Diagnostic and research laboratories want a single-use strip of eight 0.1 mL PCR tubes without caps, as they buy their cap strips separately.
We need 5 million strips a year from a clean-room plastics moulder, whose tools open in one straight pull and can't fill walls under 0.25 mm.

1. Eight open tubes in a row at 9.00 mm pitch (ANSI/SLAS 4). The whole 0.1 mL sample must lie inside the heated well and below the cap.
2. Aluminium cycler blocks have conical wells, 17° included, 6.0 mm across the mouth and 11.4 mm deep. Racks and rotors have holes of the same taper, 6.4 mm across the mouth and at least 13 mm deep.
3. Strips stand side by side in rows 9 mm apart. No strip may be longer than 85 mm.
4. Tube tops may stand at most 5 mm above the block. A lid at 105 °C presses with up to 10 N a tube.
5. Samples cycle between 4 and 98 °C. The wall between block and sample may delay the heat by 1.5 s at most.
6. The cap has a hollow plug reaching 3 mm down, with a bead 5.45 to 5.55 mm across, 2.5 mm below its flange. It must stay tight through a run, yet close and open by hand with at most 35 N a cap. Some users seal with flat film instead.
7. After a run the strip must lift out by its ends in one piece, with at most 6 N at each end and fingers clear of the mouths.
8. It must stand 4,000 x g in a rotor that supports every tube.
9. Users must see the liquid, reach the last drop with a pipette tip 1 mm across, tell the first tube from the last, and cut tubes apart with scissors.
10. It must bear water, buffers, wipes of ethanol or dilute bleach, and 20 minutes of open autoclaving at 121 °C.

The designer's answer:

**What the block, lid and cap ask for**

The block fixes the outside of each tube, the cap fixes the mouth, and the lid limits the height between them. The hard cases are heat through the wall, the cap's grip when hot, and lifting the strip out after the lid has wedged it in.

At 98 °C the air and vapour under a cap reach about 0.12 MPa above the room. Over a 5.35 mm bore, 22.5 mm², that pushes the cap up with 2.7 N.

The wells taper by 8.5° a side, and tan 8.5° is 0.15. Plastic on aluminium usually has more friction than that, so the cones will stick after the lid's 10 N. I estimate 3.5 N a tube.

**A cone that touches before anything else**

The tube could hang from its rim or rest on its cone. If the rim landed first, a small error in diameter would leave air round the cone. An air gap of 0.05 mm resists heat like 0.4 mm of plastic. So the cone is to bear, with rim and tip clear.

The cone is 6.0 mm across at 11 mm above the tip, which puts the tip about 11 mm down the well with 0.4 mm below it. With the cone 0.04 mm small on diameter it sinks 0.13 mm further and still clears. In a 6.4 mm rack hole it goes 12.3 mm deep, and the rim stays about 2 mm above the rack.

The strip is 15.5 mm high, so the tube tops stand 4.5 mm above the block. A barrel 1 mm longer would give more headspace, but would break the lid's 5 mm limit.

The conical part of the hollow holds π/3 × 10.25 × (1.12² + 1.12 × 2.65 + 2.65²) ≈ 121 mm³. A 0.1 mL sample therefore ends 5.9 mm below the top, which is 1.4 mm below the block's face and 2.9 mm below the plug.

**Thin where heat passes, thicker where the cap pulls**

Heat crosses a wall in roughly its thickness squared over the diffusivity, about 0.09 mm²/s for polypropylene. A 0.4 mm wall takes 1.8 s and fails. At 0.25 mm, the thinnest the moulder fills, it takes 0.7 s, but that leaves nothing for a core pin slightly off centre. The cone gets 0.28 mm, which takes 0.9 s.

Taking the cone right up to the rim would be simplest, but the cap would then seat in a 17° taper and tend to slide out. Above the cone I put a short barrel, 6.2 mm outside with a 0.41 mm wall and only 0.5° of draft. It carries the lid's load: at the block's face the section is 6.1 mm², so 10 N gives 1.6 MPa.

**Holding a cap when the plastic has relaxed**

A plain bore would hold the bead by squeeze alone, and hot plastic relaxes. I put a throat of 5.27 mm, 1.8 mm down, above a seat of 5.35 mm at the bead's depth of 2.5 mm. The bead snaps through and stays squeezed in the seat. With ±0.04 mm on the seat, the squeeze is 5.45 − 5.39 = 0.06 mm at the loosest and 5.55 − 5.31 = 0.24 mm at the tightest.

The throat stands in by only 0.04 mm a side. Over both sides that is 1.5% of its diameter, little enough to pull off the mould's core without moving steel. A 30° lead-in, 0.6 mm deep, centres the plug.

The rim is 7.8 mm across and 1.2 mm thick. It keeps the mouth round and gives flange or film a flat ring from about 6.0 to 7.1 mm across. Neighbouring strips clear each other by 1.2 mm.

**Links that let the tubes go one by one**

A stiff bar between the tubes would keep the pitch well, but all eight cones would have to let go together: 8 × 3.5 = 28 N, or 14 N at each end against the 6 N allowed. The strip must bend so that the cones release in turn.

It must also give along the row. Polypropylene grows about 0.13 mm per metre per degree more than aluminium, so over 75 °C each 9 mm pitch has nearly 0.09 mm to lose.

A single bridge on the row's centre line would be only 1.2 mm long and too stiff. Instead, two arcs bow outward between each pair of rims. Each is about 4 mm long, 0.9 mm wide and 0.7 mm thick, with R0.3 at its roots. Scissors meet only these two arcs.

Links and tabs are flush with the underside of the rims and lie 0.5 mm below their tops, clear of caps and film.

**Ends for fingers, and a mark**

A flat tab at each end, 5.5 mm wide, reaches 2.6 mm beyond the rim, so a fingertip needn't touch the mouth. The strip is then 76 mm long. One tab has a raised pip, 0.35 mm high, to mark the first tube. It stays 0.15 mm below the rims.

**One clear plastic for the whole strip**

Polystyrene softens near 100 °C and would fail under the lid. Polycarbonate stands the autoclave, but it is stiffer at the snap and more prone to stress cracking. Clear medical polypropylene bears 121 °C and the listed liquids, stretches at the throat, and shows the sample through a thin wall. Tubes, links and tabs are one piece, with no bought parts.

**Filling eight thin cones**

At 5 million a year injection moulding is the natural process. An eight-strip mould on a 10 s cycle needs about 1,740 hours.

One gate in a tab would send melt for all the tubes through the slender links. A hot-runner gate in each tip fills its own tube over some 15 mm and loads the core pin evenly, which helps to hold the wall within 0.025 mm. A cone wall of 0.25 mm could then be 0.225 mm on its thin side, which the moulder can't fill. At 0.28 mm the thin side is still 0.255 mm, and the thick side, at 0.305 mm, takes only 1.0 s.

Each gate sits in a dimple about 1.3 mm across. A dimple 0.25 mm deep would hide the whole stub, but the floor beside it would be over 0.5 mm thick and take 3 s. So the dimple is 0.05 mm deep, with a floor of 0.28 mm over it and 0.33 mm beside it, also held within 0.025 mm. A stub may be 0.2 mm high: it then stands out by 0.15 mm. Below the tip 0.4 − 0.13 = 0.27 mm is left, but only about 0.14 mm if the floor is also 0.1 mm low and 0.025 mm thick, so at the worst limits the stub touches.

The mould parts 0.2 mm above the underside of the rims, where rims, links and tabs are all widest. No parting line touches the seat. Core pins form the bores, and a plate strips the shot off by the rims. The windows between links are 1.2 mm wide at the waist, which leaves sound steel there. Rims, links and tabs have 3° of draft.

The thick rims fill last and are packed least, but the seat lies 1.3 mm below them, in even wall.

**From mould to bag**

There is no assembly. The strip is moulded, stripped from the cores, cooled flat, inspected for pinholes, cap fit and cone diameter, then bagged.

**Check against the brief**

1. Pitch and sample: met. The pitch is 9.00 mm, and 0.1 mL lies within the well and below the plug.
2. Racks and rotors: met, at 12.3 mm deep in holes of 13 mm. Block: missed by about 0.01 mm at the worst limits, where the gate's stub touches first. The stub must be cut lower, or the floor's height held closer than ±0.1 mm.
3. Rows and length: met, at 7.8 mm wide and 76 mm long.
4. Lid: height met, at 4.5 mm, or about 4.7 mm with tolerances. Stress is 1.6 MPa at the block's face and about 2 MPa just below it, where the wall thins to 0.28 mm; creep at 105 °C is to be tested.
5. Heat delay: met by estimate where the cone touches the block. It is 0.9 s over the cone, or 1.0 s on its thick side. The wall round the tip takes 0.33² / 0.09 = 1.2 s where it is thickest, but 0.355² / 0.09 = 1.4 s with tolerances, too near 1.5 s for so rough a rule; it must be worked out with the chosen grade's diffusivity. The tip also hangs clear of the block, so the last of the sample is heated mainly from the sides. How the tip fills, and how far the air below still holds back the last drop, is to be tested.
6. Caps: to be tested. I estimate 19 N to snap a cap in, 25 N as its flange lands and 18 N to open it; at the tightest limits the snap takes 29 N. Tightness through a run isn't shown: how much of the loosest 0.06 mm squeeze is left at 98 °C must be worked out from the grade's relaxation, and the seal tested for loss of liquid. Film has a flat rim to seal on.
7. Lifting out: to be tested. I estimate peaks of 5 N at each end. This is the weakest point. A pair of links then carries about 6.3 N·mm; it starts to yield at 0.12 mm³ × 33 MPa ≈ 4 N·mm and would fold at 0.19 mm³ × 33 MPa ≈ 6.3 N·mm, but for the fillets that widen its roots, where the bending peaks. So there is next to no margin, and the links will keep a slight set, which a used strip can bear. Before release the links' roots must be made stronger and the peaks worked out again, as stiffer links pull harder. Tubes that stick harder would need easing up under their rims, which isn't the lift by the ends that the brief asks for, so this stays open. Pulling far on one tab alone will kink the strip. The undersides of the tabs stand 4.5 − 1.2 = 3.3 mm above the block, which leaves room for a fingernail but hardly for a whole fingertip; longer tabs gain room below only where they pass the block's edge. The 85 mm limit allows 4.5 mm more at each end, and whether that is enough must be tried on the users' blocks.
8. Spin: met. A tube and its sample, 0.19 g, press on the cone with 7.5 N, which leaves 2.5 N for a cap before the lid's 10 N is reached. A liquid column of 9.3 mm at 4,000 x g gives 0.36 MPa, and 0.36 × 1.12 / 0.28 ≈ 1.4 MPa of hoop stress even without the rotor's support, against 33 MPa at yield.
9. Use: met. The clear wall shows the liquid, the floor is rounded and open to a 1 mm tip, the pip marks one end, and two thin arcs are all there is to cut.
10. Liquids and autoclave: met by the material; flatness after 121 °C is to be tested.

Two trade-offs remain from the gating. Each clear tip shows a gate mark, and flows meet in the links, so first samples need a pull test there.

design.py (build123d, millimetres) builds the pieces and their assembly, and ends with product, the parts list, where each made piece names the folder of its shop programs. Its other words: bodies: what moves as one, the first standing still; order: each copy with the way it comes from, and how far; yearly: how many are made in a year; spec: the ratings, loads, sizes and flows of such a product; tolerances: datums, sizes and fits that matter, by piece.

FILE: design.py
import math

from build123d import *


# Row; mates with a block, rack or eight-channel pipette at the ANSI/SLAS 4 well pitch
TUBES = 8
PITCH = 9
SPAN = (TUBES - 1) * PITCH
HEIGHT = 15.5

# Rim and barrel
RIM_D = 7.8
RIM_T = 1.2
CROWN_R = 0.3  # top edge of the rim, which stands above the links
LAND_D = 6.5  # middle of the flat on it that takes the cap's flange
EDGE_R = 0.2  # edges of links and tabs, and under the rims
BARREL_D = 6.2
NECK_R = 0.2  # under the rim
EDGE_DRAFT = 3  # rims, links and tabs
DRAFT = 0.5  # barrel and bore

# Cone; mates with the well of a 0.1 / 0.2 mL thermal cycler block, and bears there before the tip
CONE_ANGLE = 17
GAUGE_D = 6
GAUGE_H = 11  # above the tip
TIP_R = 1.1
CONE_WALL = 0.28  # within 0.025 all round
FLOOR_T = 0.28  # over the dimple; within 0.025, though the floor's height may vary more
DIMPLE_D = 1.3
DIMPLE_H = 0.05  # the gate's stub may stand out of it, by 0.15 at most

# Mouth; mates with the plug of a PCR cap strip, which is sold apart. The plug's bead, 5.45 to 5.55
# across, snaps through the throat and stays squeezed by 0.06 or more in the seat below it.
SEAT_D = 5.35
SEAT_DEPTH = 2.5  # where the bead sits with the cap on the rim
THROAT_DEPTH = 1.8
CATCH = 0.04  # how far the throat stands in from the seat
RAMP = 0.5  # from the throat down to the seat
LEAD_IN = 0.6
LEAD_ANGLE = 30
LEAD_R = 1

# Links and tabs, flush with the underside of the rims; the links are slender, to give along the row and to be cut apart
WEB_T = 0.7
ROOT_D = RIM_D - 0.1  # they start just inside the rims, and widen there
ROOT_R = 0.3
LINK_D = 7.7
LINK_W = 0.9
LENGTH = 76
TAB_W = 5.5
TAB_R = 1.4

# A raised pip in one corner of a tab marks the first tube; it stays below the rims, clear of caps and film
PIP_R = 0.5
PIP_H = 0.35
PIP_INSET = 1.2

# Limits
FIT = 0.04  # plus or minus on the diameters of cone and seat
POSITION = 0.2  # zone round each tube's axis
LEVEL = 0.1  # plus or minus on the heights of rims and floors


def tan(degrees):
    return math.tan(math.radians(degrees))


TAPER = tan(CONE_ANGLE / 2)
TIP_D = GAUGE_D - 2 * GAUGE_H * TAPER
WIDEST = RIM_T - EDGE_R  # how far below their tops the rims are widest
FLOOR_H = DIMPLE_H + FLOOR_T
FLOOR_D = TIP_D + 2 * (FLOOR_H * TAPER - CONE_WALL * math.hypot(1, TAPER))


def shoulder(top, bottom):
    """Where a drafted wall that runs down from top meets the cone that rises from bottom; all as (r, z)."""
    drop = (bottom[0] + (top[1] - bottom[1]) * TAPER - top[0]) / (TAPER - tan(DRAFT))
    return top[0] - drop * tan(DRAFT), top[1] - drop


def tube_body():
    tip = (TIP_D / 2, -HEIGHT)
    neck = (BARREL_D / 2, -RIM_T)
    edge = (RIM_D / 2, -RIM_T)
    crown = (RIM_D / 2 - RIM_T * tan(EDGE_DRAFT), 0)
    with BuildPart() as body:
        with BuildSketch(Plane.XZ) as outline:
            Polygon((0, -HEIGHT), tip, shoulder(neck, tip), neck, edge, crown, (0, 0), align=None)
            for corner, radius in ((tip, TIP_R), (neck, NECK_R), (edge, EDGE_R), (crown, CROWN_R)):
                fillet(outline.vertices().sort_by_distance(corner)[0], radius)
            with Locations((0, -HEIGHT)):
                Trapezoid(DIMPLE_D, DIMPLE_H, 45, align=(Align.CENTER, Align.MIN), mode=Mode.SUBTRACT)
        revolve()
    return body.part


def tube_hollow():
    """Holds 0.1 mL in the cone, well below the cap's plug."""
    floor = (FLOOR_D / 2, FLOOR_H - HEIGHT)
    seat = (SEAT_D / 2 + (SEAT_DEPTH - THROAT_DEPTH - RAMP) * tan(DRAFT), -THROAT_DEPTH - RAMP)
    throat = (SEAT_D / 2 - CATCH, -THROAT_DEPTH)
    lead = (throat[0] + (THROAT_DEPTH - LEAD_IN) * tan(DRAFT), -LEAD_IN)
    mouth = (lead[0] + LEAD_IN * tan(LEAD_ANGLE), 0)
    with BuildPart() as hollow:
        with BuildSketch(Plane.XZ) as outline:
            Polygon((0, FLOOR_H - HEIGHT), floor, shoulder(seat, floor), seat, throat, lead, mouth, (0, 0), align=None)
            for corner, radius in ((floor, TIP_R - CONE_WALL), (lead, LEAD_R)):
                fillet(outline.vertices().sort_by_distance(corner)[0], radius)
        revolve()
    return hollow.part


def rim_web():
    """Tabs, and a ring between each two rims; the two arcs of a ring that stay outside the rims are the links."""
    underside = Plane.XY.offset(-RIM_T)
    with BuildPart() as web:
        with BuildSketch(underside) as plan:
            RectangleRounded(LENGTH, TAB_W, TAB_R)
            with GridLocations(PITCH, 0, TUBES - 1, 1):
                Circle(LINK_D / 2)
                Circle(LINK_D / 2 - LINK_W, mode=Mode.SUBTRACT)
            with GridLocations(PITCH, 0, TUBES, 1):
                Circle(ROOT_D / 2)
            fillet([v for v in plan.vertices() if abs(v.X) < (SPAN + RIM_D) / 2 and abs(v.Y) > ROOT_R], ROOT_R)
        extrude(amount=WEB_T)
        draft(web.faces().sort_by(Axis.Z)[1:-1], underside, EDGE_DRAFT)
        fillet(web.edges().filter_by(Plane.XY), EDGE_R)
    return web.part


def make_strip():
    body, hollow, web = tube_body(), tube_hollow(), rim_web()
    with BuildPart() as strip:
        add(web)
        with GridLocations(PITCH, 0, TUBES, 1):
            add(body)
            add(hollow, mode=Mode.SUBTRACT)
        with Locations((LENGTH / 2 - PIP_INSET, PIP_INSET - TAB_W / 2, WEB_T - RIM_T + PIP_H - PIP_R)):
            Sphere(PIP_R, arc_size1=0, align=None)
    return strip.part


TIP_FLAT_R = TIP_D / 2 - TIP_R * tan(45 - CONE_ANGLE / 4)
RIM_FLAT_R = RIM_D / 2 - EDGE_R * tan(45 + EDGE_DRAFT / 2)
RUN, RISE = HEIGHT - WIDEST - TIP_R, RIM_FLAT_R - TIP_FLAT_R
LEAN = math.atan2(RISE, RUN) - math.asin((TIP_R - EDGE_R) / math.hypot(RUN, RISE))
LYING = Location((0, 0, RIM_FLAT_R * math.cos(LEAN) + WIDEST * math.sin(LEAN) + EDGE_R), (math.degrees(LEAN) - 90, 0, 0))

if __name__ == "__main__":
    assembly = Compound(children=[
        LYING * make_strip(),  # Strip-1
    ])

TAB_GRIP = (LYING * Pos(-LENGTH / 2, 0, -WIDEST)).position  # fingertips come along the row and take the tab's end only
RIM_GRIP = (LYING * Pos(PITCH / 2, -RIM_D / 2, -WIDEST)).position
AXES = [i * PITCH - SPAN / 2 for i in range(TUBES)]
FITS = ((SEAT_D, -SEAT_DEPTH), (GAUGE_D, GAUGE_H - HEIGHT))
LEVELS = ((LAND_D, 0), (0, FLOOR_H - HEIGHT))
HOLE_D = 6.4  # mouth of the standard conical hole in a rack or rotor


def act(name, mate, at, by, curve, source="worked"):
    """Rack, tip, caps, rotor and block are other ware; the curve is travel in mm against force in N."""
    return {"act": name, "mate": mate, "from": 0, "to": curve[-1][0], "grip": "Strip-1", "at": at, "by": by, "curve": curve, "source": source}


def seating(mouth):
    """The cones go in freely until they bear in holes of that mouth; the hand sets the last force."""
    depth = round(GAUGE_H + (mouth - GAUGE_D) / (2 * TAPER), 1)
    return [[0, 0], [depth - 0.5, 0.1], [depth, 2]]


product = {
    "name": "0.1 mL PCR 8-tube strip",
    "yearly": 5000000,
    "pieces": {"Strip": {"folder": "strip", "material": "PP medical", "finish": "clear"}},
    "bodies": {"strip": ["Strip-1"]},
    "order": [{"put": ["Strip-1"]}],
    "tolerances": {"Strip": {
        "datums": [[-PITCH / 2, LAND_D / 2, 0], [-PITCH / 2, SEAT_D / 2, -SEAT_DEPTH], [SPAN / 2, SEAT_D / 2, -SEAT_DEPTH]],
        "features": [*({"at": [x, d / 2, z], "size": [-FIT, FIT], "position": POSITION, "ra": 0.2} for x in AXES for d, z in FITS),
                     *({"at": [x, d / 2, z], "place": LEVEL} for x in AXES for d, z in LEVELS)]}},
    "spec": {
        "size": [LENGTH, None, RIM_D],
        "grams": 0.72,
        "mates": [["Strip-1", "pitch 9"]],
        "wetted": ["Strip-1"],
        "meets": ["water", "ethanol", "bleach", "autoclave"],
        "range_c": [-20, 121],  # to 105 in use; 121 only open, in the autoclave
        "rcf": 4000,  # with all eight tubes supported
        "acts": [
            act("lift", "bench", TAB_GRIP, ["weight"], [[0, 0], [0.5, 0.007], [20, 0.007]]),
            act("set in rack", "PCR rack", RIM_GRIP, ["cones sliding in the holes"], seating(HOLE_D)),
            # The tip travels and the strip is only held
            act("hold while pipetting", "tip 200", RIM_GRIP, ["tip touching the wall"], [[0, 0], [9, 0], [10, 0.3]], "usual values"),
            # For one cap, from its bead level with the rim: the thumb pushes the cap, and the strip stands in its rack
            act("strip cap close", "PCR cap strip", RIM_GRIP, ["cap's bead on the lead-in, through the throat and into the seat"],
                [[0, 0], [0.3, 0], [0.4, 9], [LEAD_IN, 19], [0.9, 14], [THROAT_DEPTH, 14], [1.9, 8], [2.2, 6], [2.4, 9], [SEAT_DEPTH, 25]]),
            act("set in rotor", "strip rotor", RIM_GRIP, ["cones sliding in the holes"], seating(HOLE_D)),
            act("seat in block", "thermal cycler block", RIM_GRIP, ["cones wedging in the wells"], seating(GAUGE_D)),
            # At each tab, with both hooked up together. The wells keep the capped tubes upright, and the cones,
            # which hold 3.5 N each after the lid's load, let go one after another from the ends inward.
            act("tube from hole", "thermal cycler block", TAB_GRIP, ["cones wedged in the wells", "links bending"],
                [[0, 0], [0.15, 4.3], [0.2, 1], [0.65, 4.6], [0.7, 2.5], [1.2, 5], [1.25, 3.4], [1.75, 4.8], [1.8, 0.004], [15, 0.004]]),
            # For one cap: one hand peels the cap strip, and the other holds the rims down
            act("strip cap open", "PCR cap strip", RIM_GRIP, ["cap's bead up the ramp and through the throat"],
                [[0, 0], [0.1, 8], [0.65, 18], [0.75, 13], [1.6, 13], [2, 0], [SEAT_DEPTH, 0]]),
        ],
    },
}
